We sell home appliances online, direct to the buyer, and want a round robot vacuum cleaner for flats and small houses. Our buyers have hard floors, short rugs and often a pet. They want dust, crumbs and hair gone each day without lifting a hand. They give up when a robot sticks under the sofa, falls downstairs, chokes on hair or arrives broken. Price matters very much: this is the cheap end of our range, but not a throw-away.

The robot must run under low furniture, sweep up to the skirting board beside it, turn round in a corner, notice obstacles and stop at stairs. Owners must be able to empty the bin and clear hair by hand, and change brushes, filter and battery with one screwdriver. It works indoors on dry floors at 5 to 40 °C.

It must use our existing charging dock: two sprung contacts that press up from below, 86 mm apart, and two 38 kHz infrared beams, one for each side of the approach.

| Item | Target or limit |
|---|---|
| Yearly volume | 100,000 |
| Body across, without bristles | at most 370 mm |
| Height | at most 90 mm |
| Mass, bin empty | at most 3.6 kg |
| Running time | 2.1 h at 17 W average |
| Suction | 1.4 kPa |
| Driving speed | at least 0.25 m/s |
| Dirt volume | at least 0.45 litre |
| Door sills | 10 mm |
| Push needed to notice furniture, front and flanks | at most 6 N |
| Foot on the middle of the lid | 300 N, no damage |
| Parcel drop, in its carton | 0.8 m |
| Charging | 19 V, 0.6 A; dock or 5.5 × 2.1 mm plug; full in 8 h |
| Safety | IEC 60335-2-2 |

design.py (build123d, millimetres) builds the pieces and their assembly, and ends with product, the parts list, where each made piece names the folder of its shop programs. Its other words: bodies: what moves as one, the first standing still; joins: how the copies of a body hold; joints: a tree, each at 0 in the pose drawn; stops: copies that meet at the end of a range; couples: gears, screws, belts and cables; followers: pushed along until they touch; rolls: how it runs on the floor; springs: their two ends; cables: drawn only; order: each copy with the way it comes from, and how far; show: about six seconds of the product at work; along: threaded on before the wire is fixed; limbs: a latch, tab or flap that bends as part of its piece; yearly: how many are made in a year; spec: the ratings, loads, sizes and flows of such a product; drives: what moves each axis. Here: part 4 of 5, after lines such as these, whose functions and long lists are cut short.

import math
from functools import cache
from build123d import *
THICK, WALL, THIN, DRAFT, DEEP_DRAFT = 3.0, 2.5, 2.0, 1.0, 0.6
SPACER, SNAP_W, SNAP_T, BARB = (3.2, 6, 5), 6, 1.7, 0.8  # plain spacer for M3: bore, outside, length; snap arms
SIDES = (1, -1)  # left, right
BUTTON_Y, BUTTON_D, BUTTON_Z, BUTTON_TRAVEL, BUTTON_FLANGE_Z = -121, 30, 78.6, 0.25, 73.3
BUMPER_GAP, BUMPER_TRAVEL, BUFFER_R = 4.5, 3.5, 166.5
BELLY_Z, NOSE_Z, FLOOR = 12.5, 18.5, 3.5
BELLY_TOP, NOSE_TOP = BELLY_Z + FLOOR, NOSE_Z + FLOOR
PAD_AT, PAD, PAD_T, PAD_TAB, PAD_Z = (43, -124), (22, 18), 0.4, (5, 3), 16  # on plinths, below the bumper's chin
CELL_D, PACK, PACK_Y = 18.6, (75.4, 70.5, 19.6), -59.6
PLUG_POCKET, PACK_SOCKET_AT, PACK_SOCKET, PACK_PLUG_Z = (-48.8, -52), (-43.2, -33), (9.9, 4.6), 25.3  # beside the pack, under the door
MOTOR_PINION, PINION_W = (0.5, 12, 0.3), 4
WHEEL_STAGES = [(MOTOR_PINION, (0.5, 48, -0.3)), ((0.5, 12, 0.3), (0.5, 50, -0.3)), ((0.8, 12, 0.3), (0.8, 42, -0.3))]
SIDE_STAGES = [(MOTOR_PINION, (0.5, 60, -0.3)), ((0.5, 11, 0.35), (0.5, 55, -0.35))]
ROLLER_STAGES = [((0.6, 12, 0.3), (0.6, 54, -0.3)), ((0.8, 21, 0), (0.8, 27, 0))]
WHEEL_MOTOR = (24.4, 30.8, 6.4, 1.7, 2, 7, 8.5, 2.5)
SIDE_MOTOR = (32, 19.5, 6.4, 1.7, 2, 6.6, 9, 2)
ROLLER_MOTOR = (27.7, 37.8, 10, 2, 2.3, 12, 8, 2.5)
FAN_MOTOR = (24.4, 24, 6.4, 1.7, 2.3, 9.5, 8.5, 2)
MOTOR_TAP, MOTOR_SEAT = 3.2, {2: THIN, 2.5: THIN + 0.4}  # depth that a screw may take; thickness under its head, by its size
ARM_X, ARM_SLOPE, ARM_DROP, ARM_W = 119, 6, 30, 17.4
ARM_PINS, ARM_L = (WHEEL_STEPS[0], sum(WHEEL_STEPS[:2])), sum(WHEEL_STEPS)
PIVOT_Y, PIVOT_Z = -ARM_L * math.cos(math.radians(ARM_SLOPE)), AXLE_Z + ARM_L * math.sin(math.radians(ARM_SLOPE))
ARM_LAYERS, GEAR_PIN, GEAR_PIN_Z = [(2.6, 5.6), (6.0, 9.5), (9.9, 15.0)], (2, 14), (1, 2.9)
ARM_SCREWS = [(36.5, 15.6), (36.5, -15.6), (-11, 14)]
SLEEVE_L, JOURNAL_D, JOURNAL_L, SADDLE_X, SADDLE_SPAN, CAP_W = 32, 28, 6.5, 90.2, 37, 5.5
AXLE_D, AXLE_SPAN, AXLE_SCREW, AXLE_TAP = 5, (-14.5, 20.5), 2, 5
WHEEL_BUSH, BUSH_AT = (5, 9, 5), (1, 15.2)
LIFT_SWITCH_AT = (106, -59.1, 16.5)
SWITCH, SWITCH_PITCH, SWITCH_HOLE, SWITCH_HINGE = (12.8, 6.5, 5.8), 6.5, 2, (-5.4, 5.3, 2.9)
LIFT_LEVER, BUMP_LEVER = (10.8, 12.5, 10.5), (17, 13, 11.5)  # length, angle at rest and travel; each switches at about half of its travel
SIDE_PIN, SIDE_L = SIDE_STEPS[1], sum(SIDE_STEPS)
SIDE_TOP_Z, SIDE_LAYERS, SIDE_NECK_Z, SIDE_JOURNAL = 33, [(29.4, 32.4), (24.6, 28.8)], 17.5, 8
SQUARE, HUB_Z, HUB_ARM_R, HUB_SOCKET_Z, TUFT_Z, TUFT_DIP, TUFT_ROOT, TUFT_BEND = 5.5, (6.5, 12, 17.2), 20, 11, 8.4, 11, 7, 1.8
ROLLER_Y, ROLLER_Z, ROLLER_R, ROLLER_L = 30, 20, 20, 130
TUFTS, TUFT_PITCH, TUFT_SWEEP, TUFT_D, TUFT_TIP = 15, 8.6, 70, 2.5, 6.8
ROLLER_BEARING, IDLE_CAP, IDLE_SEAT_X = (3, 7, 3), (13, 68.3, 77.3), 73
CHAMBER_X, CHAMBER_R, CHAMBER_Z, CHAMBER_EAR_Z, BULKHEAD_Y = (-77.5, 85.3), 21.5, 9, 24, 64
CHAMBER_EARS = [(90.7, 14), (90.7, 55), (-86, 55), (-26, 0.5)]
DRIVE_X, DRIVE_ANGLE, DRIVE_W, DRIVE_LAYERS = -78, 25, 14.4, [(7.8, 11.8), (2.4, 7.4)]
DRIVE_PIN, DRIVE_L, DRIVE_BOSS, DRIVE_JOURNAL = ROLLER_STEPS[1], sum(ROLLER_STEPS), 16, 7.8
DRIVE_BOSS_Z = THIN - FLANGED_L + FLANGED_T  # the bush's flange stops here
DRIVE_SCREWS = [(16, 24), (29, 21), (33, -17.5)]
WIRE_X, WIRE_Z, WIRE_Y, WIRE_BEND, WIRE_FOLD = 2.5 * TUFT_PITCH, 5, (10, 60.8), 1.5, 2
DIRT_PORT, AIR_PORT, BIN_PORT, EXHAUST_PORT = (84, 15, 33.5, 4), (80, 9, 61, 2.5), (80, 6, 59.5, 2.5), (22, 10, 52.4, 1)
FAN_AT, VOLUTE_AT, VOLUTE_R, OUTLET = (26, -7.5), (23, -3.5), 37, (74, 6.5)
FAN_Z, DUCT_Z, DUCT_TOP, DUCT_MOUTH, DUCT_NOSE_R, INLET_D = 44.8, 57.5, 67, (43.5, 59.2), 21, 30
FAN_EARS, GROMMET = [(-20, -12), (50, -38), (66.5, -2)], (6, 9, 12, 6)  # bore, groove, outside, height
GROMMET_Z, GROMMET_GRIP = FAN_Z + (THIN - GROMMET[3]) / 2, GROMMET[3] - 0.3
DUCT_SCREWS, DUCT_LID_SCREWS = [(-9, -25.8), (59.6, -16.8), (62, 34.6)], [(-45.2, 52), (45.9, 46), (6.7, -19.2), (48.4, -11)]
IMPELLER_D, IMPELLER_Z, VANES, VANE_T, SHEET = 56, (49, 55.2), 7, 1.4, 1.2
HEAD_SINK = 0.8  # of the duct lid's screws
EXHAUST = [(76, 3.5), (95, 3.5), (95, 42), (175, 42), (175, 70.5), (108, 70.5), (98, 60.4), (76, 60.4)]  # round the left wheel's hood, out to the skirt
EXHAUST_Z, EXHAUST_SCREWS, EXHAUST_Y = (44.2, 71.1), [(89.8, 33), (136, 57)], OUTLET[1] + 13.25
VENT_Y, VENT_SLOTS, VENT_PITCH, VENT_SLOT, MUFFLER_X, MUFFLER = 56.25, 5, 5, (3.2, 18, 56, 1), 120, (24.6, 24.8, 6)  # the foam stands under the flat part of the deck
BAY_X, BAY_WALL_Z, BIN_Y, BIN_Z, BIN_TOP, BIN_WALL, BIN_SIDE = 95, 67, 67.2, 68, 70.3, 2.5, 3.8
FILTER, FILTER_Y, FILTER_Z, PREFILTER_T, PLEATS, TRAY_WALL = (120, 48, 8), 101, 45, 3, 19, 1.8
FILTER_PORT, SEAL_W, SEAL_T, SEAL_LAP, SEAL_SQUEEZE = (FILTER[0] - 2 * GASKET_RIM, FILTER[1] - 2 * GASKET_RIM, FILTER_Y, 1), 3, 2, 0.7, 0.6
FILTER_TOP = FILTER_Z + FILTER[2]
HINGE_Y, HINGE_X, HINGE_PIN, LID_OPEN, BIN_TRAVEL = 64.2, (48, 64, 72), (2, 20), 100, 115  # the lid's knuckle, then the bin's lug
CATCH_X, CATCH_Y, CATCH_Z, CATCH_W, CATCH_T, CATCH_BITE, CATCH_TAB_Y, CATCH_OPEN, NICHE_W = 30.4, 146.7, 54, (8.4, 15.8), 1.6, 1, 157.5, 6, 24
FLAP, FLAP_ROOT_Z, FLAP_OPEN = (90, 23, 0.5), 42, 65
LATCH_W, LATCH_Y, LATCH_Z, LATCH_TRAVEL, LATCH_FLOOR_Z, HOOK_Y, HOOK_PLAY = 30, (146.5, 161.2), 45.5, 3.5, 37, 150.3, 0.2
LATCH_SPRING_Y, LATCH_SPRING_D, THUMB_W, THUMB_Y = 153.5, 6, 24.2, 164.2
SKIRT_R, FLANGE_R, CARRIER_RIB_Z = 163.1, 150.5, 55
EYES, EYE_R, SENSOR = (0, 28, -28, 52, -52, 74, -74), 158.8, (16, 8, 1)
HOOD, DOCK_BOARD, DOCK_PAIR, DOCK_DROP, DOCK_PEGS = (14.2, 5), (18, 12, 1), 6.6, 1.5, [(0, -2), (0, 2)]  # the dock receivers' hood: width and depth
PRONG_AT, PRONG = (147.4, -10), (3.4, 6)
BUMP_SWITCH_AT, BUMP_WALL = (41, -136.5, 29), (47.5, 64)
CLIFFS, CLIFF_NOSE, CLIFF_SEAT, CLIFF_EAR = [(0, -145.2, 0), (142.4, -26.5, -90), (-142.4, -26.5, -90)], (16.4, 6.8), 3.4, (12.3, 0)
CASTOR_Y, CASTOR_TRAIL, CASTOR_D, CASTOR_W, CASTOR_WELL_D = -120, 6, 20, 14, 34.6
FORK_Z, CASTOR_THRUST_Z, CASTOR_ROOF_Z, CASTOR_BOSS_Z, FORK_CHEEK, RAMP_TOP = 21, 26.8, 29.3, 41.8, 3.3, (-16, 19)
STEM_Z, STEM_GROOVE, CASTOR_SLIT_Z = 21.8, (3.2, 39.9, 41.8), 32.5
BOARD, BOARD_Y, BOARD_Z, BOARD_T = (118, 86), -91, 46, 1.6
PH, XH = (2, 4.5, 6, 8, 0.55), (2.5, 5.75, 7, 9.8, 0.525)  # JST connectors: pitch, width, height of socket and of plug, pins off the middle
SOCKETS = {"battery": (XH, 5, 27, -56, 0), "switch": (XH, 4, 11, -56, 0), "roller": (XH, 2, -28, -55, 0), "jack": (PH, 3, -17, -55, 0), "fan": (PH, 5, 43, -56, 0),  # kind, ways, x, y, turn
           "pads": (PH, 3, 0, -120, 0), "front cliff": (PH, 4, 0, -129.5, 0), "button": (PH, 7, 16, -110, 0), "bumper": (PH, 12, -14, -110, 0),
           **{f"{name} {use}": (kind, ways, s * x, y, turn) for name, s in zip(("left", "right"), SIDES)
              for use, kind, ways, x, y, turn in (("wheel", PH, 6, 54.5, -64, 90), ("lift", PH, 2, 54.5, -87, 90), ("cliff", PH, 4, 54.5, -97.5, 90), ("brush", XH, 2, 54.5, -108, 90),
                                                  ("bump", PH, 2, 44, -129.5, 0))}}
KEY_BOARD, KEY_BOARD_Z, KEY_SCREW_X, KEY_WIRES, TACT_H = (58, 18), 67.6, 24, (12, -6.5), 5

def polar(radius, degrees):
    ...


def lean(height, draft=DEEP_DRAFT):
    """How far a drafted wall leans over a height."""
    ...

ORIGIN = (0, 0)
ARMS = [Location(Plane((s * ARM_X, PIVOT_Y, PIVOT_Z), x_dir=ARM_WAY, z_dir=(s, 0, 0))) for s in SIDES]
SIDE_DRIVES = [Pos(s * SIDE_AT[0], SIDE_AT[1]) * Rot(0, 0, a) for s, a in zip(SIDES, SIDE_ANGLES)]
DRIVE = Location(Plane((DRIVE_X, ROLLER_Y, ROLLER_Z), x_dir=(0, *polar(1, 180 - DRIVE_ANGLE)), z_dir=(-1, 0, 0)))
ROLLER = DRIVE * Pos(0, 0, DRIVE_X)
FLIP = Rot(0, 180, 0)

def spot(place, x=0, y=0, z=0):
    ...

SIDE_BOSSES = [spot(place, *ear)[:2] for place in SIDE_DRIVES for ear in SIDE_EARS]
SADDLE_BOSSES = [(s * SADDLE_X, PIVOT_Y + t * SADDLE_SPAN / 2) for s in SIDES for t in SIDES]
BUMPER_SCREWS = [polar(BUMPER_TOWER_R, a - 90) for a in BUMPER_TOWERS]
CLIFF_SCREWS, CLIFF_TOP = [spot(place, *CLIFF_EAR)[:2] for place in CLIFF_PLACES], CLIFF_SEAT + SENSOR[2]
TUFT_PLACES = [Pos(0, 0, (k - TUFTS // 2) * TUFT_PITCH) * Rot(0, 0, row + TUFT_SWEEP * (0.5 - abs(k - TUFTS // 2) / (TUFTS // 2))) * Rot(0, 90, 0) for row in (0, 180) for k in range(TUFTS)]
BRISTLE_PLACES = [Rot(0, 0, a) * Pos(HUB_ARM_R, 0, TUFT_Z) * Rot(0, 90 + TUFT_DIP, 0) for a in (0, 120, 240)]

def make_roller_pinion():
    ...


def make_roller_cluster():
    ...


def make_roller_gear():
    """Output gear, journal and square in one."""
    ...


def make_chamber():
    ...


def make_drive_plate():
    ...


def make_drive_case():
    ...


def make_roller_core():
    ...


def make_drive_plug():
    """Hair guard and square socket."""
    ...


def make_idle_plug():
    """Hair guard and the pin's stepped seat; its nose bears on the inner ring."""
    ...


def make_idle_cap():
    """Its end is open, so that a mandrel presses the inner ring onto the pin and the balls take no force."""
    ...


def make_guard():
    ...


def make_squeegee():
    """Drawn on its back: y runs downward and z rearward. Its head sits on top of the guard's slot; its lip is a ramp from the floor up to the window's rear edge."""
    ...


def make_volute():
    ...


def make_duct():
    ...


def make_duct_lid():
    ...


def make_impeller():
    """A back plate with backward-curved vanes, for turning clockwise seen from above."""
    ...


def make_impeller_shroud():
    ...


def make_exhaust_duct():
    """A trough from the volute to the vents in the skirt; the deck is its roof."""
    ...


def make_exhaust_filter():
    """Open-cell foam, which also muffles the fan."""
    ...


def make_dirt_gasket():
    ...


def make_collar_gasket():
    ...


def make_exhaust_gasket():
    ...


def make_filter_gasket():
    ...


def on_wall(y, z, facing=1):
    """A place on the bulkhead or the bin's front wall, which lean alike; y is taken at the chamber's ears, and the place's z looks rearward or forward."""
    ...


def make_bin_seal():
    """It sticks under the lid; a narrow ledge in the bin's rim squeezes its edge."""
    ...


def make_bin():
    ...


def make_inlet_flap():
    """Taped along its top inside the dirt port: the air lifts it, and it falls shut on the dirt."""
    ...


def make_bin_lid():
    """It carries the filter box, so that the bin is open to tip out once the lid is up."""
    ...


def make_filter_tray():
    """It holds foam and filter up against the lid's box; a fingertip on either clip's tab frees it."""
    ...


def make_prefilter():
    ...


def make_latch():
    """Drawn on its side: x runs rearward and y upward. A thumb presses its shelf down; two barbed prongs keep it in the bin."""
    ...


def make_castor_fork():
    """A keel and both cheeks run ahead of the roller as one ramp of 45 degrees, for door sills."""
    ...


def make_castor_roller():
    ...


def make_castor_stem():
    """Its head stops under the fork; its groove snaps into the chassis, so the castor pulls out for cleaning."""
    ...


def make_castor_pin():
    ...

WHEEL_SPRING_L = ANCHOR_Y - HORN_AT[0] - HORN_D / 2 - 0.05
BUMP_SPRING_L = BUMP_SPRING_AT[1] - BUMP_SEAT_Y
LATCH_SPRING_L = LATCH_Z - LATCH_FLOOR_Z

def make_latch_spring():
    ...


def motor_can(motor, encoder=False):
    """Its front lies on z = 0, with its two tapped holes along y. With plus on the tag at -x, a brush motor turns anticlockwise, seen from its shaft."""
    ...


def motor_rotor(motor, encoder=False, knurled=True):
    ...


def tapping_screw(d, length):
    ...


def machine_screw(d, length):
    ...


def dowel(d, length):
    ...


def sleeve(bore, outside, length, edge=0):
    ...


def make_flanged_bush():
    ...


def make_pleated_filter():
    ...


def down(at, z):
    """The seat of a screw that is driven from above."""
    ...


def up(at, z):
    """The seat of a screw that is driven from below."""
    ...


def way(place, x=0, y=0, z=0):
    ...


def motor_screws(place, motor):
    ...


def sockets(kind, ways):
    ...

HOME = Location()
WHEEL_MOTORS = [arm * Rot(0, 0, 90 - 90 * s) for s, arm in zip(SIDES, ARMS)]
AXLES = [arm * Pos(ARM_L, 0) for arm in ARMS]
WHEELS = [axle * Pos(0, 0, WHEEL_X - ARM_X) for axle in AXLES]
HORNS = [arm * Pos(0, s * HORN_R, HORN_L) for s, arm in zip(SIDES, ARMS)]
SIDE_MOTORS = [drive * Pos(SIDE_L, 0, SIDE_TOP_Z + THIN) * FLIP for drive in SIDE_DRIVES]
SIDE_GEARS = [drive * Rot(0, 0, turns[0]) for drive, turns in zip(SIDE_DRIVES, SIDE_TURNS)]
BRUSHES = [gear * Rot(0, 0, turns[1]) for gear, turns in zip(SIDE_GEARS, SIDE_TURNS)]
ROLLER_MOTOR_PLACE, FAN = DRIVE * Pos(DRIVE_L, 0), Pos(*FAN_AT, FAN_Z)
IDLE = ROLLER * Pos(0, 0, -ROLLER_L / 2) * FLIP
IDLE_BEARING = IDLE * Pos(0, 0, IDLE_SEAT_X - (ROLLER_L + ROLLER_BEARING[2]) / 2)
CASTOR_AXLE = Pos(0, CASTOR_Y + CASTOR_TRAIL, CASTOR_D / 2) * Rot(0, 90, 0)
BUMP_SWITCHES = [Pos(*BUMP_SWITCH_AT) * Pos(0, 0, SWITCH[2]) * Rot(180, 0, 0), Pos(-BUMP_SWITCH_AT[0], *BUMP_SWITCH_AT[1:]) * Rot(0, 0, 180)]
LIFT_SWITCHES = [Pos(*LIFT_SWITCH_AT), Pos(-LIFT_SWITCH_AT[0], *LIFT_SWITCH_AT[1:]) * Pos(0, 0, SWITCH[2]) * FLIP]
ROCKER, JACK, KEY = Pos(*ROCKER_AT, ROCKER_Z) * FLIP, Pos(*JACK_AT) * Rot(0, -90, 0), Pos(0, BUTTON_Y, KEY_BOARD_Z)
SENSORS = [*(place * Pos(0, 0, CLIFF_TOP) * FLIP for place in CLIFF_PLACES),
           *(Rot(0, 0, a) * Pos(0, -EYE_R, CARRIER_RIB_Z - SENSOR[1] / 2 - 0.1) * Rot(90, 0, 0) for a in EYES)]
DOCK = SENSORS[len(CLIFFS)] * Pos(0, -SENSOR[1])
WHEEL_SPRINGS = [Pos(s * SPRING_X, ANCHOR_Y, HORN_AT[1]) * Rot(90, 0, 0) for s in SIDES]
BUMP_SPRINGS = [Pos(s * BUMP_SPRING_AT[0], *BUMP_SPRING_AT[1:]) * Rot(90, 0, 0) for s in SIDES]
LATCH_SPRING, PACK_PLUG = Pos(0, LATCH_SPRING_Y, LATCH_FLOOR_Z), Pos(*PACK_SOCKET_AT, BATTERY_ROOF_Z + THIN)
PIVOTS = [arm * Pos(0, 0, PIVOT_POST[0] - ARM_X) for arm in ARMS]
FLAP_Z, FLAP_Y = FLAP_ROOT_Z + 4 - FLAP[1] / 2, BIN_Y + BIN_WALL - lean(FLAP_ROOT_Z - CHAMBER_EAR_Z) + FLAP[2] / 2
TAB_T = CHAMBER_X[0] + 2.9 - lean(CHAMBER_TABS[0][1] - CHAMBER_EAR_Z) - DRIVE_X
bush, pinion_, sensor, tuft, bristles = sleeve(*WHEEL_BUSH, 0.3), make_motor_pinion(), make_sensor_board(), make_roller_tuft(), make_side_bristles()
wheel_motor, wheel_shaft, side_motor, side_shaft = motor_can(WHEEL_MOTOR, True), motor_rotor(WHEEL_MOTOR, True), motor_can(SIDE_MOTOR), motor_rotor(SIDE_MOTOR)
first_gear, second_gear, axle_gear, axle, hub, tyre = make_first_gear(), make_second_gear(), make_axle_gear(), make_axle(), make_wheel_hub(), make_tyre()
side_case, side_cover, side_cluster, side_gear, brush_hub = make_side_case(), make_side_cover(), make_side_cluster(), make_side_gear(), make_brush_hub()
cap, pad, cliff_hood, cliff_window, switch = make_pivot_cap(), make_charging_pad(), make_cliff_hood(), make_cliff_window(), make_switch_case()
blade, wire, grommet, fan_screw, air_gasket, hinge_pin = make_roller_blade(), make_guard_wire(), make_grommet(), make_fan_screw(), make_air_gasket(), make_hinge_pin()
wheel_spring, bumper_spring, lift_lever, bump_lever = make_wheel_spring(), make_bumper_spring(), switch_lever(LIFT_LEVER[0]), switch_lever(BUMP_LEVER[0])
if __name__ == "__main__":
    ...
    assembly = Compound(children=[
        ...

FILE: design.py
        *[arm * up((u, s * v), 0) * tapping_screw(2.2, 9.5) for s, arm in zip(SIDES, ARMS) for u, v in ARM_SCREWS],  # Arm screw
        *[place * wheel_motor for place in WHEEL_MOTORS],  # Wheel motor
        *[arm * wheel_shaft for arm in ARMS],  # Wheel motor shaft
        *[head * machine_screw(2.5, 5) for place, motor in ((ARMS[0], WHEEL_MOTOR), (ARMS[1], WHEEL_MOTOR), (ROLLER_MOTOR_PLACE, ROLLER_MOTOR)) for head in motor_screws(place, motor)],  # Motor screw
        *[place * pinion_ for place in [arm * Pos(0, 0, ARM_LAYERS[0][0] - 0.2) for arm in ARMS] + [motor * Pos(0, 0, SIDE_MOTOR[5] - PINION_W) for motor in SIDE_MOTORS]],  # Motor pinion
        *[arm * Pos(u, 0, z) * dowel(*GEAR_PIN) for arm in ARMS for u, z in zip(ARM_PINS, GEAR_PIN_Z)],  # Gear pin
        *[arm * Pos(ARM_PINS[0], 0, ARM_LAYERS[0][0]) * first_gear for arm in ARMS],  # First gear
        *[arm * Pos(ARM_PINS[1], 0, ARM_LAYERS[1][0]) * second_gear for arm in ARMS],  # Second gear
        *[place * axle_gear for place in AXLES],  # Axle gear
        *[place * axle for place in AXLES],  # Axle
        *[place * Pos(0, 0, z) * bush for place in AXLES for z in BUSH_AT],  # Axle bush
        *[place * hub for place in WHEELS],  # Wheel hub
        *[place * tyre for place in WHEELS],  # Tyre
        *[place * up(ORIGIN, AXLE_SPAN[0] - THIN) * machine_screw(AXLE_SCREW, 6) for place in AXLES],  # Hub screw
        *[place * sleeve(*SPACER) for place in PIVOTS],  # Spacer
        *[place * Pos(0, 0, SPACER[2]) * tapping_screw(2.9, 13) for place in PIVOTS],  # Pivot screw
        *[Pos(s * SADDLE_X, PIVOT_Y, PIVOT_Z) * cap for s in SIDES],  # Pivot cap
        *[down(at, PIVOT_Z + WALL) * tapping_screw(2.9, 9.5) for at in SADDLE_BOSSES],  # Cap screw
        *[place * wheel_spring for place in WHEEL_SPRINGS],  # Wheel spring
        *[place * sleeve(2.7, 6, 0.5) for place in HORNS],  # Horn washer
        *[place * Pos(0, 0, 0.5) * tapping_screw(2.2, 6.5) for place in HORNS],  # Horn screw
        Pos(0, CASTOR_Y) * make_castor_fork(),  # Castor fork-1
        up((0, CASTOR_Y), STEM_Z) * make_castor_stem(),  # Castor stem-1
        CASTOR_AXLE * make_castor_roller(),  # Castor roller-1
        CASTOR_AXLE * Pos(0, 0, CASTOR_W / 2 + FORK_CHEEK - 0.1) * make_castor_pin(),  # Castor pin-1
        *[place * side_case for place in SIDE_DRIVES],  # Side case
        *[place * side_cover for place in SIDE_DRIVES],  # Side cover
        *[down(at, SIDE_TOP_Z + THIN) * tapping_screw(2.9, 13) for at in SIDE_BOSSES],  # Side drive screw
        *[place * side_motor for place in SIDE_MOTORS],  # Side motor
        *[place * side_shaft for place in SIDE_MOTORS],  # Side motor shaft
        *[head * machine_screw(2, 4) for place, motor in ((SIDE_MOTORS[0], SIDE_MOTOR), (SIDE_MOTORS[1], SIDE_MOTOR), (FAN, FAN_MOTOR)) for head in motor_screws(place, motor)],  # Small motor screw
        *[place * Pos(SIDE_PIN, 0, NOSE_TOP) * dowel(2, 12) for place in SIDE_DRIVES],  # Side gear pin
        *[place * Pos(SIDE_PIN, 0, SIDE_LAYERS[0][1]) * FLIP * side_cluster for place in SIDE_DRIVES],  # Side cluster gear
        *[place * side_gear for place in SIDE_GEARS],  # Side output gear
        *[place * brush_hub for place in BRUSHES],  # Brush hub
        *[place * arm * bristles for place in BRUSHES for arm in BRISTLE_PLACES],  # Side bristles
        *[place * up(ORIGIN, HUB_SOCKET_Z - 2.2) * tapping_screw(2.2, 9.5) for place in BRUSHES],  # Brush screw
        HOME * make_chamber(),  # Roller chamber-1
        *[down(at, CHAMBER_EAR_Z + WALL) * tapping_screw(2.9, 9.5) for at in CHAMBER_EARS],  # Chamber screw
        DRIVE * make_drive_plate(),  # Drive plate-1
        DRIVE * make_drive_case(),  # Drive case-1
        *[DRIVE * up(at, -TAB_T) * tapping_screw(2.2, 13) for at in DRIVE_SCREWS[:2]],  # Drive mounting screw
        DRIVE * up(DRIVE_SCREWS[2], 0) * tapping_screw(2.2, 9.5),  # Drive case screw-1
        ROLLER_MOTOR_PLACE * motor_can(ROLLER_MOTOR),  # Roller motor-1
        ROLLER_MOTOR_PLACE * motor_rotor(ROLLER_MOTOR, knurled=False),  # Roller motor shaft-1
        ROLLER_MOTOR_PLACE * Pos(0, 0, DRIVE_LAYERS[0][0]) * Rot(0, 0, 180) * make_roller_pinion(),  # Roller pinion-1
        DRIVE * Pos(DRIVE_PIN, 0, DRIVE_LAYERS[0][1]) * FLIP * make_roller_cluster(),  # Roller cluster gear-1
        *[place * dowel(3, 14) for place in (DRIVE * Pos(DRIVE_PIN, 0), IDLE_BEARING * Pos(0, 0, ROLLER_BEARING[2] - 14))],  # Roller pin
        DRIVE * make_roller_gear(),  # Roller output gear-1
        DRIVE * Pos(0, 0, DRIVE_BOSS_Z) * FLIP * make_flanged_bush(),  # Drive bush-1
        ROLLER * make_roller_core(),  # Roller core-1
        *[ROLLER * place * tuft for place in TUFT_PLACES],  # Roller tuft
        *[ROLLER * Rot(0, 0, a) * Rot(0, 90, 0) * blade for a in (0, 180)],  # Roller blade
        ROLLER * Pos(0, 0, ROLLER_L / 2) * make_drive_plug(),  # Drive plug-1
        IDLE * make_idle_plug(),  # Idle plug-1
        IDLE_BEARING * sleeve(ROLLER_BEARING[0], 4.3, ROLLER_BEARING[2]),  # Bearing inner ring-1
        IDLE_BEARING * sleeve(4.7, *ROLLER_BEARING[1:]),  # Bearing outer ring-1
        IDLE * Pos(0, 0, IDLE_CAP[1] - ROLLER_L / 2) * make_idle_cap(),  # Idle cap-1
        HOME * make_guard(),  # Roller guard-1
        *[Pos(s * WIRE_X, WIRE_Y[0], WIRE_Z) * wire for s in SIDES],  # Guard wire
        Rot(-90, 0, 0) * make_squeegee(),  # Squeegee-1
        HOME * make_volute(),  # Volute-1
        *[down(at, GROMMET_Z) * grommet for at in FAN_EARS],  # Fan grommet
        *[down(at, GROMMET_Z + GROMMET_GRIP) * fan_screw for at in FAN_EARS],  # Fan screw
        FAN * motor_can(FAN_MOTOR),  # Fan motor-1
        FAN * motor_rotor(FAN_MOTOR),  # Fan motor shaft-1
        Pos(*FAN_AT, IMPELLER_Z[0]) * make_impeller(),  # Impeller-1
        Pos(*FAN_AT, IMPELLER_Z[1]) * make_impeller_shroud(),  # Impeller shroud-1
        HOME * make_duct(),  # Duct-1
        Pos(0, 0, DUCT_TOP) * make_duct_lid(),  # Duct lid-1
        *[down(at, z + THIN) * tapping_screw(2.2, 6.5) for z, places in ((DUCT_Z, DUCT_SCREWS), (DUCT_TOP - HEAD_SINK, DUCT_LID_SCREWS)) for at in places],  # Duct screw
        HOME * make_exhaust_duct(),  # Exhaust duct-1
        *[down(at, EXHAUST_Z[0] + THIN) * tapping_screw(2.9, 9.5) for at in EXHAUST_SCREWS],  # Exhaust screw
        Pos(EXHAUST[0][0] + lean(EXHAUST_Z[1] - EXHAUST_PORT[2]), EXHAUST_Y, EXHAUST_PORT[2]) * Rot(0, -90 - DEEP_DRAFT, 0) * Rot(0, 0, 90) * make_exhaust_gasket(),  # Exhaust gasket-1
        Pos(MUFFLER_X, VENT_Y, EXHAUST_Z[0] + THIN + MUFFLER[1] / 2) * Location(Plane.YZ) * make_exhaust_filter(),  # Exhaust filter-1
        on_wall(BULKHEAD_Y, DIRT_PORT[2]) * make_dirt_gasket(),  # Dirt gasket-1
        *[Pos(0, BULKHEAD_Y - 1.5 + s * (1.5 - lean(AIR_PORT[2] - CHAMBER_EAR_Z)), AIR_PORT[2]) * Rot(s * (DEEP_DRAFT - 90), 0, 0) * air_gasket for s in SIDES],  # Air gasket
        HOME * make_bin(),  # Bin-1
        on_wall(BIN_Y + BIN_WALL, FLAP_Z) * make_inlet_flap(),  # Inlet flap-1
        on_wall(BIN_Y + BIN_WALL, BIN_PORT[2]) * make_collar_gasket(),  # Collar gasket-1
        HOME * make_bin_lid(),  # Bin lid-1
        *[Pos(s * HINGE_X[2], HINGE_Y, BIN_Z) * Rot(0, -90 * s, 0) * hinge_pin for s in SIDES],  # Hinge pin
        Pos(0, 0, BIN_Z - SEAL_T) * make_bin_seal(),  # Bin seal-1
        HOME * make_filter_tray(),  # Filter tray-1
        Pos(0, FILTER_Y, FILTER_TOP) * make_filter_gasket(),  # Filter gasket-1
        Pos(0, FILTER_Y, FILTER_Z - PREFILTER_T) * make_prefilter(),  # Prefilter-1
        Pos(0, FILTER_Y, FILTER_Z) * make_pleated_filter(),  # Pleated filter-1
        Location(Plane.YZ) * make_latch(),  # Latch-1
        LATCH_SPRING * make_latch_spring(),  # Latch spring-1
    ])


# ==== The product

LEFT_RIGHT = [(1, "left", 1), (2, "right", -1)]  # copy, name, side
X, Y, Z, BELOW = [1, 0, 0], [0, 1, 0], [0, 0, 1], [0, 0, -1]
GREY, DARK, BLACK, BLUE, WHITE = "#68767d plastic", "#5f6266 plastic", "#1c1e20 plastic", "#2f7fd0 plastic", "#ecebe4 plastic"


def made(folder, material, finish, **words):
    return {"folder": folder, "material": material, "finish": finish, **words}


def bought(name, material=None, finish=None, grams=None, **words):
    return {"bought": name, **({"material": material, "finish": finish, "grams": grams} if material else {}), **words}


def motor_unit(piece, name, motor, finish, grams, shaft_grams):
    holes = [{"male": False, "d": motor[7], "pitch": {2: 0.4, 2.5: 0.45}[motor[7]], "from": [0, s * motor[6], 0], "to": [0, s * motor[6], -MOTOR_TAP]} for s in SIDES]
    return {piece: bought(name, "steel", finish, grams, threads=holes), f"{piece} shaft": bought(name, "steel", "steel", shaft_grams)}


def copies(name, first, last=None):
    """Copies first to last, or the first so many."""
    return [f"{name}-{k}" for k in (range(first, last + 1) if last else range(1, first + 1))]


def share(name, n, count):
    """The copies that belong to the n-th unit."""
    return copies(name, (n - 1) * count + 1, n * count)


def hinge(name, on, at, axis, **words):
    return {"name": name, "type": "hinge", "on": on, "moves": name, "at": list(at), "axis": axis, **words}


def slide(name, on, at, axis, travel, **words):
    return {"name": name, "type": "slide", "on": on, "moves": name, "at": list(at), "axis": axis, "range": [0, travel], **words}


def train(stages, joints, gears):
    """The couples of a spur train; joints and gears are listed from the motor to the output."""
    return [{"follows": joints[k], "drive": joints[k + 1], "ratio": -wheel[1] / small[1], "between": gears[k:k + 2]} for k, (small, wheel) in enumerate(stages)][::-1]


def put(what, side=None, travel=None, **words):
    return {"put": [what] if isinstance(what, str) else what, **({"from": side, "travel": travel} if side else {}), **words}


def group(name, *steps):
    return {"group": name, "steps": list(steps)}


def wheel_module(n, name, s):
    """The gears are laid on their pins in the case, and the plate closes it."""
    out, inboard, arm = [s, 0, 0], [-s, 0, 0], name.capitalize()
    return group(
        f"{name} module", put(f"{arm} arm case-1"), put(f"Axle bush-{2 * n}", inboard, 25), put(share("Gear pin", n, 2), inboard, 20),
        group(f"{name} axle", put(f"Axle-{n}"), put(f"Axle gear-{n}", out, 20)), put(f"@{name} axle", inboard, 25), put(f"Second gear-{n}", inboard, 35), put(f"First gear-{n}", inboard, 35),
        group(f"{name} plate", put(f"{arm} arm plate-1"), put(f"Axle bush-{2 * n - 1}", out, 15), put([f"Wheel motor-{n}", f"Wheel motor shaft-{n}"], inboard, 45),
              put(share("Motor screw", n, 2), out, 15), put(f"Motor pinion-{n}", out, 15)), put(f"@{name} plate", inboard, 30), put(share("Arm screw", n, 3), inboard, 45),
        group(f"{name} wheel", put(f"Wheel hub-{n}"), put(f"Tyre-{n}", out, 25)), put(f"@{name} wheel", inboard, 40), put(f"Hub screw-{n}", inboard, 15))


def side_drive(n, name):
    return group(
        f"{name} side drive", put(f"Side case-{n}"), put(f"Side gear pin-{n}", Z, 15), put(f"Side output gear-{n}", Z, 30), put(f"Side cluster gear-{n}", Z, 15),
        group(f"{name} side motor", put(f"Side cover-{n}"), put([f"Side motor-{n}", f"Side motor shaft-{n}"], Z, 15), put(share("Small motor screw", n, 2), BELOW, 15),
              put(f"Motor pinion-{n + 2}", BELOW, 15)), put(f"@{name} side motor", Z, 15))


def side_brush(n, name):
    return group(f"{name} side brush", put(f"Brush hub-{n}"), *(put(copy, way(BRUSHES[n - 1] * arm, z=1), 12) for copy, arm in zip(share("Side bristles", n, 3), BRISTLE_PLACES)))


LEVERS = [(f"{name} {use} lever", f"{piece} lever-{n}", places[n - 1], lever[2], pusher or f"{name.capitalize()} arm plate-1") for n, name, s in LEFT_RIGHT
          for use, piece, places, lever, pusher in (("bump", "Bump switch", BUMP_SWITCHES, BUMP_LEVER, "Bumper carrier-1"), ("lift", "Microswitch", LIFT_SWITCHES, LIFT_LEVER, None))]
BUMP_SWITCH = "long-lever microswitch 12.8 x 6.5, 3 A, lever 17, 0.25 N"
MICROSWITCH, KEY_SWITCH = "lever microswitch 12.8 x 6.5, 3 A", "tactile switch 6 x 6 x 5, surface mount, 1.6 N"
MAIN_SWITCH = "snap-in rocker switch for a cut-out of 19.2 x 13, 6 A"
RIGHT = [-1, 0, 0]
CONNECTORS = {f"{series}{ways}": len(sockets(kind, ways)) for series, kind in (("PH", PH), ("XH", XH)) for ways in range(13) if sockets(kind, ways)}
FINE, STOUT, WIRE_LEVEL = 1.1, 1.6, 62  # a wire of 0.2 mm2 or a strand of signal wires, a wire of 0.5 mm2; the z at which they pass over the board
POLES = ((-0.5, "red rubber"), (0.5, "black rubber"))


def from_plug(name, pin=0, level=WIRE_LEVEL):
    """A wire's first two corners; pin counts from the plug's middle."""
    kind, _, x, y, turn = SOCKETS[name]
    along = polar(pin * kind[0], turn)
    return [(x + along[0], y + along[1], z) for z in (BOARD_Z + BOARD_T + kind[3], level)]


def lead(d, finish, *corners, bodies=("chassis", "chassis"), moving=1):
    """A cable along straight runs with round bends; its last corners move with the second body."""
    points, through = [Vector(c) for c in corners], []
    ways = [(b - a).normalized() for a, b in zip(points, points[1:])]
    for k, point in enumerate(points):
        before, after = ways[max(k - 1, 0)], ways[min(k, len(ways) - 1)]
        back = 3.1 * d * math.tan(math.radians(before.get_angle(after)) / 2)
        for at, heading in ((point - before * back, before), (point + after * back, after))[:2 if back > 0.01 else 1]:
            through.append([bodies[k >= len(points) - moving], [round(v, 2) for v in at], [round(v, 3) for v in heading]])
    return {"d": d, "finish": finish, "through": through}


def loom(finish, apart, *corners, d=FINE, **words):
    """Two strands side by side: the supply with its return, and the signals."""
    return [lead(d, colour, *(Vector(c) + Vector(apart) * side for c in corners), **words) for side, colour in ((-0.5, finish), (0.5, "white rubber"))]


def side_leads(n, name, s):
    """The leads of one side: wheel, cliff sensor, charging pad, brush motor, lift and bump switches."""
    socket_at, (cliff_x, cliff_y, _) = spot(WHEEL_MOTORS[n - 1], 0, WHEEL_MOTOR[0] / 2 - 3.4, -WHEEL_MOTOR[1] - 8), CLIFFS[1]
    tab_x, riser_x = s * (PAD_AT[0] + PAD[0] / 2 - 1), s * (BOARD[0] / 2 + 4)
    leads = [*loom("red rubber", (0, 2.6), *from_plug(f"{name} wheel", 0, 63), (s * 66, socket_at[1], 63), (s * 66, *socket_at[1:]), socket_at, d=STOUT, bodies=("chassis", f"{name} arm")),
             *loom("yellow rubber", (-1.2 * s, 1.2), *from_plug(f"{name} cliff", 0, 61), (s * 127, -75, 59), (s * (cliff_x + 1.5), -46, 59), (s * (cliff_x + 1.5), cliff_y, 59), (s * (cliff_x + 1.5), cliff_y, NOSE_TOP + CLIFF_TOP)),
             lead(FINE, POLES[-n][1], *from_plug("pads", s, 59.5), (riser_x, PAD_AT[1], 59.5), (riser_x, PAD_AT[1], 41), (tab_x, PAD_AT[1], 41), (tab_x, PAD_AT[1], PAD_Z + FLOOR + PAD_T))]
    for pin, finish in POLES:
        # The right brush motor's leads cross, one over the other, so that both brushes sweep inward
        brush, level = spot(SIDE_MOTORS[n - 1], 2 * s * pin * SIDE_MOTOR[0] / 3, 0, -SIDE_MOTOR[1] - 3), WIRE_LEVEL + (s - 1) * pin
        # Each switch is wired at its common tag, under the hinge, and at the normally open one in the middle
        lift_x, bump_x = s * (LIFT_SWITCH_AT[0] - (0.5 + pin) * 5.08), s * (BUMP_SWITCH_AT[0] - (0.5 - s * pin) * 5.08)
        leads += [lead(FINE, finish, *from_plug(f"{name} brush", pin, level), (*brush[:2], level), brush),
                  lead(FINE, "blue rubber", *from_plug(f"{name} lift", pin), (lift_x, -68.1, WIRE_LEVEL), (lift_x, -68.1, 29), (lift_x, LIFT_SWITCH_AT[1] - 4, LIFT_SWITCH_AT[2] + 3.5)),
                  lead(FINE, "blue rubber", *from_plug(f"{name} bump", pin), (bump_x, BUMP_SWITCH_AT[1] - 1, WIRE_LEVEL), (bump_x, BUMP_SWITCH_AT[1] - 1, BOARD_Z - 1.5),
                       (bump_x, BUMP_SWITCH_AT[1] + 4.5, BOARD_Z - 8), (bump_x, BUMP_SWITCH_AT[1] + 4.5, BUMP_SWITCH_AT[2] + 3.5))]
    return leads


def battery_leads(pin, finish, d):
    """From the board to the panel socket, and the pack's own tail, whose loop lets the pack be drawn out before it is unplugged."""
    x, y, run = PACK_SOCKET_AT[0] + 6 * pin, PACK_SOCKET_AT[1], -44.2 + 3 * pin
    first = from_plug("battery", 3 * pin, 63)
    return [lead(d, finish, *first, (first[1][0], run, 63), (-12, run, 55), (x, y, 55), spot(PACK_PLUG, 6 * pin, 0, 9)),
            lead(d, finish, (x, y, PACK_PLUG_Z), (x, y, 16.8), (x, y - 14, 16.8), (x, y - 14, 27), (0.2 - PACK[0] / 2, y - 12 + 4.4 * pin, 27))]

def power_leads(pin, finish):
    """One pole each of the battery, the main switch, the charging jack and the roller motor."""
    tab = spot(ROCKER, 3.5 - 7 * pin, 0, -20)
    jack, motor = spot(JACK, 0, 4 * pin, -13), spot(ROLLER_MOTOR_PLACE, -2 * pin * ROLLER_MOTOR[0] / 3, 0, -ROLLER_MOTOR[1] - 3)
    return [*battery_leads(pin, finish, STOUT),
            lead(STOUT, "red rubber", *from_plug("switch", 2 * pin, 64), (-40, -40 + 2 * pin, 64), (-84 + 2 * pin, -10, 63), (-84 + 2 * pin, tab[1] + 2 * pin, 55), (*tab[:2], 51 + 4 * pin), tab),
            lead(FINE, finish, *from_plug("jack", 2 * pin, 60), (-79 + 1.4 * pin, -10, 60), (-79 + 1.4 * pin, 47 + 1.4 * pin, 58), (-140.5 - 1.4 * pin, 47 + 1.4 * pin, 48), (-140.5 - 1.4 * pin, 41, jack[2]), (-140.5 - 1.4 * pin, *jack[1:]), jack),
            lead(1.3, finish, *from_plug("roller", pin, 61.8), (motor[0] + 5, motor[1], 61.8), (motor[0] + 5, *motor[1:]), motor)]


def eye(angle, radius=EYE_R, z=CARRIER_RIB_Z - SENSOR[1] / 2):
    return (*polar(radius, angle - 90), z)


def eye_link(a, b):
    """The flat loom from one obstacle sensor to the next, over the bumper's towers."""
    s, r, z = math.copysign(1, b - a), EYE_R - 4, CARRIER_RIB_Z + 3
    return loom("yellow rubber", (0, 0, 1.4), eye(a + s), eye(a + s, r), eye(a + 4 * s, r, z), eye((a + b) / 2, r, z), eye(b - 4 * s, r, z), eye(b - s, r), eye(b - s), d=1, bodies=("bumper", "bumper"))


product = {
    "name": "Round robot vacuum cleaner",
    "yearly": 100000,
    "pieces": {
        "Chassis": made("chassis", "PC-ABS", BLACK),
        "Top shell": made("top_shell", "PC-ABS", GREY),
        "Lid": made("lid", "PC", DARK),
        "Trim ring": made("trim_ring", "ABS", "#2fbfdc plastic"),
        "Button": made("button", "PC", "#7d8286 plastic"),
        "Bumper shell": made("bumper_shell", "PC-ABS", GREY),
        "Bumper carrier": made("bumper_carrier", "PC-ABS", "#22282b plastic"),
        "Sensor window": made("sensor_window", "PC", "#060708 plastic"),
        "Buffer strip": made("buffer_strip", "rubber EPDM", "#22282b rubber"),
        "Bumper spring": made("bumper_spring", "stainless steel 304", "stainless steel"),
        "Battery door": made("battery_door", "PC-ABS", BLACK),
        "Battery pad": made("battery_pad", "foam", "black foam"),
        "Charging pad": made("charging_pad", "brass C260", "nickel", set=True),
        "Cliff hood": made("cliff_hood", "ABS", BLACK),
        "Cliff window": made("cliff_window", "PC", "clear"),
        "Dock hood": made("dock_hood", "ABS", BLACK),
        "Dock board": made("dock_board", "FR4", "green"),
        "Main board": made("main_board", "FR4", "green"),
        "Button board": made("button_board", "FR4", "green"),
        "Sensor board": made("sensor_board", "FR4", "green"),
        "Left arm plate": made("left_arm_plate", "PC-ABS", BLACK),
        "Left arm case": made("left_arm_case", "PC-ABS", BLACK),
        "Right arm plate": made("right_arm_plate", "PC-ABS", BLACK),
        "Right arm case": made("right_arm_case", "PC-ABS", BLACK),
        "Motor pinion": made("motor_pinion", "brass C360", "brass"),
        "First gear": made("first_gear", "acetal (POM)", WHITE),
        "Second gear": made("second_gear", "PA6", WHITE),
        "Axle gear": made("axle_gear", "acetal (POM)", WHITE),
        "Axle": made("axle", "stainless steel 303", "stainless steel"),
        "Wheel hub": made("wheel_hub", "PC-ABS", "#3a3d40 plastic"),
        "Tyre": made("tyre", "TPE", "black rubber"),
        "Pivot cap": made("pivot_cap", "acetal (POM)", WHITE),
        "Wheel spring": made("wheel_spring", "spring steel", "steel"),
        "Castor fork": made("castor_fork", "acetal (POM)", BLACK),
        "Castor roller": made("castor_roller", "PA6", BLUE),
        "Castor pin": made("castor_pin", "cold-heading steel C10C", "zinc steel"),
        "Castor stem": made("castor_stem", "cold-heading steel C10C", "zinc steel"),
        "Side case": made("side_case", "PC-ABS", BLACK),
        "Side cover": made("side_cover", "PC-ABS", BLACK),
        "Side cluster gear": made("side_cluster", "PA6", WHITE),
        "Side output gear": made("side_gear", "acetal (POM)", WHITE),
        "Brush hub": made("brush_hub", "TPU", BLACK),
        "Roller chamber": made("chamber", "PC-ABS", BLACK),
        "Drive plate": made("drive_plate", "PA6-GF30", BLACK),
        "Drive case": made("drive_case", "PC-ABS", BLACK),
        "Roller pinion": made("roller_pinion", "brass C360", "brass"),
        "Roller cluster gear": made("roller_cluster", "PA6", WHITE),
        "Roller output gear": made("roller_gear", "acetal (POM)", WHITE),
        "Roller core": made("roller_core", "ABS", "#8b9096 plastic"),
        "Roller blade": made("roller_blade", "rubber NBR", "#2f7fd0 rubber"),
        "Drive plug": made("drive_plug", "acetal (POM)", WHITE),
        "Idle plug": made("idle_plug", "acetal (POM)", WHITE),
        "Idle cap": made("idle_cap", "acetal (POM)", BLUE),
        "Roller guard": made("guard", "ABS", BLUE),
        "Guard wire": made("guard_wire", "stainless steel 304", "stainless steel", set=True),
        "Squeegee": made("squeegee", "rubber EPDM", "black rubber"),
        "Volute": made("volute", "PC-ABS", BLACK),
        "Impeller": made("impeller", "PC-ABS", WHITE),
        "Impeller shroud": made("impeller_shroud", "PC-ABS", WHITE),
        "Duct": made("duct", "PC-ABS", BLACK),
        "Duct lid": made("duct_lid", "PC-ABS", BLACK),
        "Exhaust duct": made("exhaust_duct", "PC-ABS", BLACK),
        "Exhaust gasket": made("exhaust_gasket", "foam", "black foam"),
        "Exhaust filter": made("exhaust_filter", "foam", "black foam"),
        "Dirt gasket": made("dirt_gasket", "foam", "black foam"),
        "Air gasket": made("air_gasket", "foam", "black foam"),
        "Bin": made("bin", "PC", "#30373b plastic"),
        "Bin lid": made("bin_lid", "PC", "#30373b plastic"),
        "Filter tray": made("filter_tray", "ABS", BLUE),
        "Inlet flap": made("inlet_flap", "rubber EPDM", "black rubber"),
        "Collar gasket": made("collar_gasket", "foam", "black foam"),
        "Bin seal": made("bin_seal", "foam", "black foam"),
        "Filter gasket": made("filter_gasket", "foam", "black foam"),
        "Prefilter": made("prefilter", "foam", "black foam"),
        "Latch": made("latch", "acetal (POM)", GREY),
        "Latch spring": made("latch_spring", "stainless steel 304", "stainless steel"),
        **motor_unit("Wheel motor", "brushed DC motor 370, 12 V, 5000 rpm, 1.2 A at stall, knurled shaft, with Hall encoder", WHEEL_MOTOR, "zinc steel", 55, 2.5),
        **motor_unit("Side motor", "flat brushed DC motor 500, 12 V, 4400 rpm, 0.5 A at stall, knurled shaft", SIDE_MOTOR, "yellow zinc steel", 45, 0.7),
        **motor_unit("Roller motor", "brushed DC motor 385, 12 V, 9500 rpm, 4.3 A at stall", ROLLER_MOTOR, "zinc steel", 75.2, 0.48),
        **motor_unit("Fan motor", "brushless DC motor 2424 with driver, 14.4 V, 15000 rpm, 12 W, knurled shaft", FAN_MOTOR, "zinc steel", 46, 1.1),
        "Battery": bought("lithium-ion pack, 4 x 18650, 14.4 V, 2600 mAh, with protection board and thermistor", "lithium-ion cells", "#2a62b8 plastic", 200),
        "Battery socket": bought("snap-in panel socket, 3 ways at 3.0, 8 A", "pa66", "black plastic", 1.1),
        "Battery plug": bought("latching plug, 3 ways at 3.0, 8 A", "pa66", "black plastic", 0.6),
        "Main switch": bought(MAIN_SWITCH, "pa66", "black plastic", 2.8),
        "Main switch rocker": bought(MAIN_SWITCH, "pa66", "black plastic", 0.9),
        "Bump switch": bought(BUMP_SWITCH, "pbt", "black plastic", 0.52),
        "Bump switch lever": bought(BUMP_SWITCH, "stainless steel 301", "stainless steel", 0.15),
        "Microswitch": bought(MICROSWITCH, "pbt", "black plastic", 0.52),
        "Microswitch lever": bought(MICROSWITCH, "stainless steel 301", "stainless steel", 0.1),
        "Key switch": bought(KEY_SWITCH, "pa6", "black plastic", 0.25),
        "Key plunger": bought(KEY_SWITCH, "pom", "grey plastic", 0.034),
        "Charging jack": bought("JACK 5.5x2.1"),
        "Jack nut": bought("ISO4035 M8x1"),
        "Axle bush": bought("sintered bronze bush 5 x 9 x 5", "sintered bronze", "bronze", 1.45),
        "Drive bush": bought("flanged sintered bush 8 x 12 x 8, flange 16 x 2", "sintered bronze", "bronze", 4.48),
        "Bearing inner ring": bought("BEARING 683"),
        "Bearing outer ring": bought("BEARING 683"),
        "Side bristles": bought("bundle of nylon bristles 0.2, 3 x 53", "nylon bristle", "#101112 plastic", 0.35, flexible=True),
        "Roller tuft": bought("tuft of nylon bristles 0.15, 2.5 x 14", "nylon bristle", "#101112 plastic", 0.06, flexible=True),
        "Pleated filter": bought("pleated filter E11, 120 x 48 x 8, in a frame", "filter paper", "white paper", 14),
        **{name: bought(f"ISO2338 {size}") for name, size in (("Gear pin", "2x14"), ("Side gear pin", "2x12"), ("Roller pin", "3x14"))},
        "Hinge pin": bought("knurled hinge pin 2 x 20", "stainless steel 303", "stainless steel", 0.5),
        **{f"{name} screw": bought(f"TAPPING {size}") for size, names in (
            ("2.9x13", ["Shell", "Side drive", "Pivot"]), ("2.9x9.5", ["Main board", "Cap", "Chamber", "Exhaust"]), ("2.2x13", ["Drive mounting"]),
            ("2.2x9.5", ["Bumper", "Arm", "Brush", "Drive case"]), ("2.2x6.5", ["Button board", "Door", "Horn", "Cliff hood", "Duct"]), ("1.6x9.5", ["Microswitch"])) for name in names},
        **{f"{name} {part}": bought(f"JST {name[:2]} {part}, {name[2:]} ways, {2 if name[0] == 'P' else 3} A", "pa66", "white plastic", round(0.08 * int(name[2:]), 2)) for name in CONNECTORS for part in ("socket", "plug")},
        "Motor screw": bought("ISO7045 M2.5x5"),  # all machine screws have a locking patch
        "Small motor screw": bought("ISO7045 M2x4"),
        "Hub screw": bought("ISO7045 M2x6"),
        "Horn washer": bought("ISO7089 M2.5"),
        "Spacer": bought("aluminium round spacer M3 x 5, plain, outside 6", "aluminium", "aluminium", 0.27),
        "Fan screw": bought("thread-forming screw 2.9 x 13, flange head 10", "steel", "zinc steel", 1.2, threads=[{"male": True, "d": 2.9, "pitch": -1.1, "from": [0, 0, 0], "to": [0, 0, -13]}]),
        "Fan grommet": bought("rubber grommet for a 9 mm hole, 9 x 6, 2 mm panel", "rubber", "black rubber", 0.5),
    },
    "bodies": {
        "chassis": ["Chassis-1"],
        **{body: members for n, name, s in LEFT_RIGHT for body, members in {
            f"{name} arm": [f"{name.capitalize()} arm plate-1", f"{name.capitalize()} arm case-1", *(f"{piece}-{n}" for piece in ("Wheel motor", "Spacer", "Pivot screw", "Horn washer", "Horn screw")),
                            *share("Arm screw", n, 3), *share("Motor screw", n, 2), *share("Gear pin", n, 2), *share("Axle bush", n, 2)],
            f"{name} wheel": [f"{piece}-{n}" for piece in ("Axle", "Axle gear", "Wheel hub", "Tyre", "Hub screw")],
            f"{name} second gear": [f"Second gear-{n}"],
            f"{name} first gear": [f"First gear-{n}"],
            f"{name} wheel rotor": [f"Wheel motor shaft-{n}", f"Motor pinion-{n}"],
            f"{name} brush": [f"Side output gear-{n}", f"Brush hub-{n}", f"Brush screw-{n}", *share("Side bristles", n, 3)],
            f"{name} brush cluster": [f"Side cluster gear-{n}"],
            f"{name} brush rotor": [f"Side motor shaft-{n}", f"Motor pinion-{n + 2}"]}.items()},
        "roller": ["Roller output gear-1", "Roller core-1", "Drive plug-1", "Idle plug-1", "Roller pin-2", "Bearing inner ring-1", *copies("Roller blade", 2), *copies("Roller tuft", 2 * TUFTS)],
        "roller cluster": ["Roller cluster gear-1"],
        "roller rotor": ["Roller motor shaft-1", "Roller pinion-1"],
        "fan": ["Fan motor shaft-1", "Impeller-1", "Impeller shroud-1"],
        "castor": ["Castor fork-1", "Castor stem-1", "Castor pin-1"],
        "castor roller": ["Castor roller-1"],
        "bumper": ["Bumper carrier-1", "Bumper shell-1", "Sensor window-1", "Buffer strip-1", *copies("Bumper screw", len(BUMPER_SCREWS)), *copies("Sensor board", len(CLIFFS) + 1, len(SENSORS)),
                   "Dock hood-1", "Dock board-1"],
        **{name: [copy] for name, copy, *_ in LEVERS},
        "bin": ["Bin-1", "Inlet flap-1", "Collar gasket-1", *copies("Hinge pin", 2), "Latch spring-1"],
        "bin lid": ["Bin lid-1", "Bin seal-1", "Filter tray-1", "Filter gasket-1", "Prefilter-1", "Pleated filter-1"],
        "latch": ["Latch-1"],
        "button": ["Button-1", "Key plunger-1"],  # the button only stands on the plunger
        "main switch": ["Main switch rocker-1"],
    },
    "joins": [
        # Lid, ring, windows, strip, flap and all foam stick by double-sided tape, whose thickness is left out
        ["Lid-1", "Top shell-1", "glue"], ["Trim ring-1", "Lid-1", "glue"], ["Sensor window-1", "Bumper carrier-1", "glue"], ["Buffer strip-1", "Bumper carrier-1", "glue"],
        ["Battery pad-1", "Chassis-1", "glue"], *([copy, "Roller chamber-1", "glue"] for copy in ["Dirt gasket-1", *copies("Air gasket", 2)]),
        ["Bin seal-1", "Bin lid-1", "glue"], ["Filter gasket-1", "Pleated filter-1", "glue"], ["Collar gasket-1", "Bin-1", "glue"], ["Inlet flap-1", "Bin-1", "glue"],
        ["Exhaust gasket-1", "Exhaust duct-1", "glue"], ["Exhaust filter-1", "Exhaust duct-1", "glue"], ["Dock board-1", "Dock hood-1", "glue"],
        ["Key switch-1", "Button board-1", "solder"], ["Main switch-1", "Chassis-1", "snap"], ["Battery socket-1", "Chassis-1", "snap"],
        # The pads' tabs and the wires' ends are folded over, not upset
        *([copy, "Chassis-1", "stake"] for copy in copies("Charging pad", 2)), *([copy, "Roller guard-1", "stake"] for copy in copies("Guard wire", 2)),
        # Tufts and bundles are anchored by a wire staple
        *([copy, "Roller core-1", "press"] for copy in copies("Roller tuft", 2 * TUFTS)), *([copy, f"Brush hub-{n}", "press"] for n, name, s in LEFT_RIGHT for copy in share("Side bristles", n, 3)),
        # Plugs hold by their contacts and a locking ramp, and come off by hand
        ["Battery plug-1", "Battery socket-1", "press"],
        *(pair for name, count in CONNECTORS.items() for k in range(1, count + 1) for pair in ([f"{name} socket-{k}", "Main board-1", "solder"], [f"{name} plug-{k}", f"{name} socket-{k}", "press"])),
        *([copy, f"Cliff hood-{k}", "glue"] for k in range(1, len(CLIFFS) + 1) for copy in (f"Sensor board-{k}", *share("Cliff window", k, 2))),
        *(pair + ["press"] for n, name, s in LEFT_RIGHT for pair in (
            [f"Axle bush-{2 * n - 1}", f"{name.capitalize()} arm plate-1"], *([copy, f"{name.capitalize()} arm case-1"] for copy in (f"Axle bush-{2 * n}", *share("Gear pin", n, 2))),
            [f"Motor pinion-{n}", f"Wheel motor shaft-{n}"], [f"Axle gear-{n}", f"Axle-{n}"], [f"Motor pinion-{n + 2}", f"Side motor shaft-{n}"],
            [f"Side gear pin-{n}", f"Side case-{n}"], [f"Wheel hub-{n}", f"Axle-{n}"], [f"Hinge pin-{n}", "Bin-1"])),
        *([f"Tyre-{n}", f"Wheel hub-{n}", "overmould"] for n, name, s in LEFT_RIGHT), ["Castor stem-1", "Castor fork-1", "press"], ["Castor pin-1", "Castor fork-1", "press"],
        ["Roller pinion-1", "Roller motor shaft-1", "press"], ["Roller pin-1", "Drive plate-1", "press"], ["Drive bush-1", "Drive plate-1", "press"],
        ["Drive plug-1", "Roller core-1", "press"], ["Idle plug-1", "Roller core-1", "press"],
        ["Roller pin-2", "Idle plug-1", "press"], ["Bearing inner ring-1", "Roller pin-2", "press"], ["Bearing outer ring-1", "Idle cap-1", "press"],
        ["Roller guard-1", "Roller chamber-1", "snap"], ["Squeegee-1", "Roller guard-1", "press"], ["Impeller-1", "Fan motor shaft-1", "press"], ["Filter tray-1", "Bin lid-1", "snap"],
        ["Impeller shroud-1", "Impeller-1", "weld"],  # by ultrasound; the ridges that melt on the vanes are left out
        ["Latch-1", "Bin-1", "snap"],  # the prongs snap through the pocket's floor, and the latch then slides
        ["Castor stem-1", "Chassis-1", "snap"],  # and then swivels
    ],
    "joints": [
        *(joint for n, name, s in LEFT_RIGHT for joint in (
            hinge(f"{name} arm", "chassis", spot(ARMS[n - 1]), RIGHT, range=[0, ARM_DROP], lifted=True),
            hinge(f"{name} wheel", f"{name} arm", spot(AXLES[n - 1]), X),
            hinge(f"{name} second gear", f"{name} arm", spot(ARMS[n - 1], ARM_PINS[1], 0, ARM_LAYERS[1][1]), X),
            hinge(f"{name} first gear", f"{name} arm", spot(ARMS[n - 1], ARM_PINS[0], 0, ARM_LAYERS[0][1]), X),
            hinge(f"{name} wheel rotor", f"{name} arm", spot(ARMS[n - 1]), X),
            hinge(f"{name} brush", "chassis", spot(SIDE_DRIVES[n - 1], z=NOSE_TOP), [0, 0, -s]),
            hinge(f"{name} brush cluster", "chassis", spot(SIDE_DRIVES[n - 1], SIDE_PIN, 0, SIDE_LAYERS[0][0]), [0, 0, -s]),
            hinge(f"{name} brush rotor", "chassis", spot(SIDE_MOTORS[n - 1]), [0, 0, -s]))),
        hinge("roller", "chassis", spot(ROLLER), X),
        hinge("roller cluster", "chassis", spot(DRIVE, DRIVE_PIN, 0, DRIVE_LAYERS[0][0]), X),
        hinge("roller rotor", "chassis", spot(ROLLER_MOTOR_PLACE), X),
        hinge("fan", "chassis", spot(FAN), BELOW),
        hinge("castor", "chassis", (0, CASTOR_Y, CASTOR_ROOF_Z), Z),
        hinge("castor roller", "castor", spot(CASTOR_AXLE), X),
        slide("bumper", "chassis", (0, PRONG_AT[1], NOSE_Z), Y, BUMPER_TRAVEL),  # it also floats sideways and swings in its V-slots
        *(hinge(name, "chassis", spot(place, *SWITCH_HINGE), way(place, z=-1), range=[0, travel]) for name, _, place, travel, _ in LEVERS),
        slide("bin", "chassis", (0, FILTER_Y, BELLY_TOP), Y, BIN_TRAVEL, comes_out=True, after={"latch": LATCH_TRAVEL}, holds_by=["Latch-1", "Top shell-1"]),
        hinge("bin lid", "bin", (0, HINGE_Y, BIN_Z), X, range=[0, LID_OPEN], after={"latch": LATCH_TRAVEL, "bin": BIN_TRAVEL, "lid catch": CATCH_OPEN}, holds_by=["Bin lid-1", "Bin-1"]),
        slide("latch", "bin", (0, LATCH_SPRING_Y, LATCH_Z), BELOW, LATCH_TRAVEL),
        slide("button", "chassis", spot(KEY, z=TACT_H), BELOW, BUTTON_TRAVEL, holds_by=["Key plunger-1", "Key switch-1"]),
        hinge("main switch", "chassis", spot(ROCKER, z=1), way(ROCKER, y=1), range=[0, 20], holds_by=["Main switch rocker-1", "Main switch-1"]),
    ],
    "limbs": [
        {"name": "lid catch", "of": "Bin lid-1", "box": [[CATCH_X - NICHE_W / 2, CATCH_Y - 1, CATCH_Z - 5], [CATCH_X + NICHE_W / 2, CATCH_TAB_Y + 1, BIN_Z - 0.5]],
         "at": [CATCH_X, CATCH_Y + CATCH_T / 2, BIN_Z - 0.5], "axis": X, "range": [0, CATCH_OPEN]},
        {"name": "inlet flap", "of": "Inlet flap-1", "box": [[-FLAP[0], FLAP_Z - FLAP_ROOT_Z, -1], [FLAP[0], FLAP[1], 1]], "at": [0, FLAP_Y, FLAP_ROOT_Z], "axis": X, "range": [0, FLAP_OPEN]},
    ],
    "stops": [
        *(stop for n, name, s in LEFT_RIGHT for stop in ({"joint": f"{name} arm", "at": 0, "between": [f"{name.capitalize()} arm plate-1", "Top shell-1"]},
                                                         {"joint": f"{name} arm", "at": ARM_DROP, "between": [f"{name.capitalize()} arm plate-1", "Chassis-1"]})),
        *({"joint": "bumper", "at": at, "between": ["Bumper carrier-1", "Chassis-1"]} for at in (0, BUMPER_TRAVEL)),
        {"joint": "bin", "at": 0, "between": ["Bin-1", "Chassis-1"]},
        *({"joint": "bin lid", "at": at, "between": ["Bin lid-1", "Bin-1"]} for at in (0, LID_OPEN)),
        *({"joint": "latch", "at": at, "between": ["Latch-1", "Bin-1"]} for at in (0, LATCH_TRAVEL)),
        {"joint": "button", "at": BUTTON_TRAVEL, "between": ["Key plunger-1", "Key switch-1"]},
    ],
    "couples": [
        *(couple for n, name, s in LEFT_RIGHT for couple in (
            *train(WHEEL_STAGES, [f"{name} {joint}" for joint in ("wheel rotor", "first gear", "second gear", "wheel")], [f"{gear}-{n}" for gear in ("Motor pinion", "First gear", "Second gear", "Axle gear")]),
            *train(SIDE_STAGES, [f"{name} {joint}" for joint in ("brush rotor", "brush cluster", "brush")], [f"Motor pinion-{n + 2}", f"Side cluster gear-{n}", f"Side output gear-{n}"]))),
        *train(ROLLER_STAGES, ["roller rotor", "roller cluster", "roller"], ["Roller pinion-1", "Roller cluster gear-1", "Roller output gear-1"]),
    ],
    "followers": [{"joint": name, "between": [copy, pusher], "toward": -1} for name, copy, _, _, pusher in LEVERS],
    "springs": [
        # The wheel springs' hooks lie round the horn, under its washer, and round the anchor, under the deck; the springs are drawn only between the two
        *({"copy": f"Wheel spring-{n}", "from": ["chassis", spot(WHEEL_SPRINGS[n - 1])], "to": [f"{name} arm", spot(WHEEL_SPRINGS[n - 1], z=WHEEL_SPRING_L)]} for n, name, s in LEFT_RIGHT),
        *({"copy": f"Bumper spring-{n}", "from": ["chassis", spot(BUMP_SPRINGS[n - 1])], "to": ["bumper", spot(BUMP_SPRINGS[n - 1], z=BUMP_SPRING_L)]} for n, name, s in LEFT_RIGHT),
        {"copy": "Latch spring-1", "from": ["bin", spot(LATCH_SPRING)], "to": ["latch", spot(LATCH_SPRING, z=LATCH_SPRING_L)]},
    ],
    "rolls": {"along": [0, -1, 0], "wheels": [["left wheel", "Tyre-1"], ["right wheel", "Tyre-2"], ["castor roller", "Castor roller-1"]]},
    "drives": [
        *({"joint": f"{name} wheel", "by": [f"Wheel motor-{n}", f"Wheel motor shaft-{n}"], "rated": 0.12, "peak": 0.4, "speed": 470} for n, name, s in LEFT_RIGHT),
        *({"joint": f"{name} brush", "by": [f"Side motor-{n}", f"Side motor shaft-{n}"], "rated": 0.025, "peak": 0.08, "speed": 960} for n, name, s in LEFT_RIGHT),
        {"joint": "roller", "by": ["Roller motor-1", "Roller motor shaft-1"], "rated": 0.04, "peak": 0.15, "speed": 7800},
        {"joint": "fan", "by": ["Fan motor-1", "Fan motor shaft-1"], "rated": 0.006, "peak": 0.012, "speed": 90000},
    ],
    # Supply rails
    #   BAT  14.4 V from the pack, through the 6 A main switch and a 5 A slow fuse; 1.2 A on average, 2 A at rated torques, 5.3 A for a moment with every motor at its peak
    #   CHG  19 V, 0.6 A from the pads or the jack, through diodes and a resettable fuse to a MAX1873 charger, which feeds BAT with 16.8 V and 0.5 A at most, by itself, and so wakes a flat pack;
    #        the controller reads the pack's thermistor, and can only stop the charge
    #   5 V  from a linear regulator on BAT, for the buzzer; 3.3 V from it, 70 mA, for the controller, encoders, receivers and the pulsed infrared lamps
    # Loads and inputs, with the plug that their cable comes from; the controller pulses the brushed motors down to 12 V, each from a timer channel of its own
    #   wheel motors, 0.6 A at peak torque: one DRV8870 bridge each, which limits at 0.65 A; with their Hall encoders on "left wheel" and "right wheel"; a shorted bridge is the brake
    #   side brush motors, 0.2 A at peak torque: one low-side switch each, with a shunt that finds jams, on "left brush" and "right brush"
    #   roller motor, 2.7 A at peak torque: a low-side switch with a shunt that finds jams, on "roller" (3 A)
    #   fan, 0.85 A: its own driver, with supply, speed input and pulse output on "fan"
    #   lift and bump switches, three cliff sensors, button and remote receiver: controller inputs, on the plugs of those names
    #   seven obstacle sensors and two dock receivers: controller inputs, on "bumper"
    # A loom of several wires is drawn as two strands; its ties, and the capacitors on the motors' tags, are left out
    # There is no stop button: the main switch cuts all drives, and the lift switches and the button stop them through the controller
    "cables": [
        *(cable for side in LEFT_RIGHT for cable in side_leads(*side)),
        *(cable for pole in POLES for cable in power_leads(*pole)),
        *battery_leads(0, "white rubber", 1),  # thermistor
        *loom("blue rubber", (1.2, 1.2), *from_plug("fan"), (41.5, -45.4, WIRE_LEVEL), (41.5, -45.4, 41.3), (44.5, FAN_AT[1], 41.3), (44.5, FAN_AT[1], FAN_Z - FAN_MOTOR[1] - 1.5), spot(FAN, FAN_MOTOR[0] / 3 + 0.25, 0, -FAN_MOTOR[1] - 1.5)),
        *loom("yellow rubber", (1.4, 0), *from_plug("front cliff"), (0, CLIFFS[0][1], WIRE_LEVEL), (0, CLIFFS[0][1], NOSE_TOP + CLIFF_TOP)),
        # The looms of the button and the bumper lie in loops over the board, so that either cover comes off before it is unplugged
        *loom("blue rubber", (1.2, 1.2), *from_plug("button"), *((x, y, WIRE_LEVEL) for x, y in ((16, -68), (32, -68), (32, -110))), (*spot(KEY, *KEY_WIRES)[:2], 61.2), spot(KEY, *KEY_WIRES, -BOARD_T)),
        *loom("yellow rubber", (1.2, 0.5), *from_plug("bumper"), *((x, y, WIRE_LEVEL) for x, y in ((-14, -68), (-30, -68), (-30, -114), (-14, -130), (-14, -138))),
              (-14, -146, 52), (-7, -148, 51), eye(0, EYE_R - 6), eye(0), d=1, bodies=("chassis", "bumper"), moving=2),
        *loom("yellow rubber", (1.2, 0), *(spot(DOCK, 5, y, z) for y, z in ((SENSOR[1], 0), (SENSOR[1], -10), (-6, -10), (-6, -HOOD[1] - DOCK_BOARD[2]))), d=1, bodies=("bumper", "bumper")),
        *(cable for s in SIDES for a, b in zip((0, *EYES[1::2]), EYES[1::2]) for cable in eye_link(s * a, s * b)),
    ],
    "order": [
        put("Chassis-1"), put(copies("Charging pad", 2), BELOW, 15), put(["Main switch-1", "Main switch rocker-1"], BELOW, 30),
        put("Charging jack-1", RIGHT, 25), put("Jack nut-1", X, 12),
        *(step for k in range(1, len(CLIFFS) + 1) for step in (group(f"cliff hood {k}", put(f"Cliff hood-{k}"), put(share("Cliff window", k, 2), BELOW, 5)), put(f"@cliff hood {k}", Z, 60))),
        *(put(copies(name, len(CLIFFS)), Z, 60) for name in ("Cliff hood screw", "Sensor board")), put("Battery socket-1", Z, 40),
